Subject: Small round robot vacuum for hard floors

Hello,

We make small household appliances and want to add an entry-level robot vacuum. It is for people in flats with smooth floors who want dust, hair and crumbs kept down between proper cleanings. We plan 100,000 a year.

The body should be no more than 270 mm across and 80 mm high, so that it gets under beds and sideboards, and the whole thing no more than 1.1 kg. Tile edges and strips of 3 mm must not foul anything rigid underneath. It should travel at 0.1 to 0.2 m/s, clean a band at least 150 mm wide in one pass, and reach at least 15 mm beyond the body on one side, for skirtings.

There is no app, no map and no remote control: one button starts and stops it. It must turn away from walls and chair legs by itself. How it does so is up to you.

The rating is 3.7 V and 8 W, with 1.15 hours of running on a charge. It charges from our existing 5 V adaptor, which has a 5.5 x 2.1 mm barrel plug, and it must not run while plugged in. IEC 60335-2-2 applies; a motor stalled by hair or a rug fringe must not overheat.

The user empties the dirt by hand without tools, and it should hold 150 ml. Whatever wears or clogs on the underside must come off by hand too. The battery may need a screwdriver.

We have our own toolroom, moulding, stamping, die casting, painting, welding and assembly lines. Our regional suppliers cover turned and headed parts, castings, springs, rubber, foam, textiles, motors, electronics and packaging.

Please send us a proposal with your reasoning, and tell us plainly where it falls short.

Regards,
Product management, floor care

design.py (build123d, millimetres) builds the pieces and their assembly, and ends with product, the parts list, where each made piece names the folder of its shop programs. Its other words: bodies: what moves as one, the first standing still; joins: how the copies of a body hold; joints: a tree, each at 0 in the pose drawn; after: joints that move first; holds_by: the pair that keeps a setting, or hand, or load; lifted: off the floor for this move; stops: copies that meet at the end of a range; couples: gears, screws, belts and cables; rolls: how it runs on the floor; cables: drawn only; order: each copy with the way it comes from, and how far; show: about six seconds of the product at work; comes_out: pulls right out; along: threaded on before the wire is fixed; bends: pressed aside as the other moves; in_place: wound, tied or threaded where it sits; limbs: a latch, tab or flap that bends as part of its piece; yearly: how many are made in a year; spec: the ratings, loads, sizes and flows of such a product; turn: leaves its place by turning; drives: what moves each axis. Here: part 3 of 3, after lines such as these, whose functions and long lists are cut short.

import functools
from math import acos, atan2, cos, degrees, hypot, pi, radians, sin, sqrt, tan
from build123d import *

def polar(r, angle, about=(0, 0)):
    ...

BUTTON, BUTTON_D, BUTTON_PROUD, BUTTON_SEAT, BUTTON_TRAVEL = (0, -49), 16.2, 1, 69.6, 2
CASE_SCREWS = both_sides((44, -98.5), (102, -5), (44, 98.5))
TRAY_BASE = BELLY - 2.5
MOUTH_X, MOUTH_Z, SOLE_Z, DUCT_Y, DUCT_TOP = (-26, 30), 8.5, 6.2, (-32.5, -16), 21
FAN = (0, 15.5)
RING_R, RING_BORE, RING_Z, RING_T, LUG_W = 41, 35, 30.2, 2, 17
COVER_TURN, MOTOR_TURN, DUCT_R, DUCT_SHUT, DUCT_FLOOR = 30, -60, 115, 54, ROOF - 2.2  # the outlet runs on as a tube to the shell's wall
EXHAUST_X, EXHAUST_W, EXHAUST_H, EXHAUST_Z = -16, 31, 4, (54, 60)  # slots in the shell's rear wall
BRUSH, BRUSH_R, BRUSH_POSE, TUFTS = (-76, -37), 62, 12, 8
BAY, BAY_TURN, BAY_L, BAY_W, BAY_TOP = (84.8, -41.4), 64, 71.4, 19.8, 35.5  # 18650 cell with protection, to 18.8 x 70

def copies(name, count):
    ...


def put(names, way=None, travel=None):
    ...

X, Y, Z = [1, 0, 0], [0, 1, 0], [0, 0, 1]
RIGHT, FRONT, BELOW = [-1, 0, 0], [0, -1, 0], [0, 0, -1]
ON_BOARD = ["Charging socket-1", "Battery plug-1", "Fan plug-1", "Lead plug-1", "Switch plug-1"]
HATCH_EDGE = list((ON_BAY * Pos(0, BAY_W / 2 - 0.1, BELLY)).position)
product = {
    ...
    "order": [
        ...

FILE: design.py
        {"group": "turret", "steps": [put("Turret cage-1"), put("@shaft", BELOW, 50), put("Thrust washer-1", Z, 32)]},
        {"group": "travel motor", "steps": [put(["Travel motor-1", "Travel motor shaft-1"]), put("Motor pinion-1", RIGHT, 10)]},
        # The cage stays open until output gear and pulley are on, so that the shaft's foot stands on the press's anvil
        {"group": "drive unit", "steps": [
            put("Gear case-1"), put(copies("Gear pin", 2), Z, 25), put("Crown gear-1", Z, 20), put("Middle gear-1", Z, 20), put("@travel motor", Z, 25),
            put("@turret", BELOW, 40), put("Output gear-1", Z, 25), put("Gear case lid-1", Z, 15), put(copies("Lid screw", 4), Z, 15), put("Drive pulley-1", Z, 10),
            put("@axle", BELOW, 30), put("Turret cap-1", BELOW, 20), put(copies("Cap screw", 2), BELOW, 15),
            put(["Power switch-1", "Switch plunger-1"], Z, 15), put("Button-1", Z, 10)]},
        {"group": "fan", "steps": [
            put("Fan cover-1"), put(["Fan motor-1", "Fan motor shaft-1"], Z, 30), put(copies("Motor screw", 2), BELOW, 15), put("Impeller-1", BELOW, 15)]},
        {"group": "board", "steps": [put("Power board-1"), put(ON_BOARD, Z, 10)]},
        {"group": "top", "steps": [put("Shell-1"), put("Front band-1", FRONT, 110), put("Lens panel-1", Z, 15)]},
        {"group": "filter", "steps": [put("Filter ring-1"), put("Filter mesh-1", BELOW, 10)]},
        {"group": "tray", "steps": [
            {"group": "nozzle", "steps": [put("Floor nozzle-1"), put("Floor scraper-1", Z, 14)]},
            put("Dust tray-1"), put("@nozzle", BELOW, 12), put(copies("Nozzle screw", 3), BELOW, 15)]},
        {"group": "brush", "steps": [put("Brush hub-1"), put(copies("Bristle tuft", TUFTS), Z, 15), put("Brush ring-1", Z, 10), put("Brush centre-1", BELOW, 25)]},
        *[{"group": f"{side} trailing wheel", "steps": [put(f"Wheel pin-{k}"), put(f"Trailing wheel-{k}", X, 18)]} for k, side in ((1, "left"), (2, "right"))],
        put("Chassis-1"),
        put("@left trailing wheel", BELOW, 25), put("@right trailing wheel", BELOW, 25),
        put("@drive unit", Z, 60), put(copies("Gear case screw", 3), Z, 40),
        put("Brush spindle-1", BELOW, 55), put("Brush pulley-1", Z, 10), put("Pulley screw-1", Z, 12),
        {"put": ["Brush belt-1"], "in_place": "wound"},  # an endless belt, stretched over both pulleys
        put("@board", Z, 40), put(copies("Board screw", 2), Z, 40),
        put("@fan", Z, 40), put(copies("Fan cover screw", 4), Z, 15),
        put("Battery coupler-1", Z, 20), put("Cell cushion-1", BELOW, 30), put("Battery-1", BELOW, 30),
        {"put": ["Battery hatch-1"], "turn": {"at": HATCH_EDGE, "axis": [*polar(1, BAY_TURN), 0], "angle": 50}, "from": BELOW, "travel": 15},
        put("Hatch screw-1", BELOW, 15),
        put("@top", Z, 61), put(copies("Shell screw", len(CASE_SCREWS)), BELOW, 56),
        put(["Left cloth pad-1", "Right cloth pad-1", "Rating label-1"], BELOW, 15),
        put("Tray gasket-1", BELOW, 41), put("@filter", BELOW, 36), put("@tray", BELOW, 51), put("@brush", BELOW, 25),
    ],

    "show": [
        {"move": {"button": BUTTON_TRAVEL}, "seconds": 0.3},
        {"move": {"button": 0}, "seconds": 0.3},
        {"move": {"shaft": 1440, "swivel": -1440, "fan": 3600}, "seconds": 2, "steady": True},
        {"move": {"shaft": 1800, "fan": 7200}, "seconds": 2, "steady": True},
        {"move": {"shaft": 2880, "swivel": -2520, "fan": 9900}, "seconds": 1.5, "steady": True},
    ],
    "spec": {"size": [240, 240, 76], "grams": 990, "volts": 3.7, "watts": 8, "run_hours": 1.15,
             "flows": [{"of": "air", "in": [sum(MOUTH_X) / 2, sum(DUCT_Y) / 2, TRAY_BASE - 1], "out": [0, FAN[1] + 15, RING_Z - 4], "bore": 5},
                       {"of": "air", "in": [0, FAN[1] + 15, RING_Z + RING_T], "out": [EXHAUST_X, DUCT_R + 1.5, EXHAUST_Z[0]], "bore": 3}]},
}
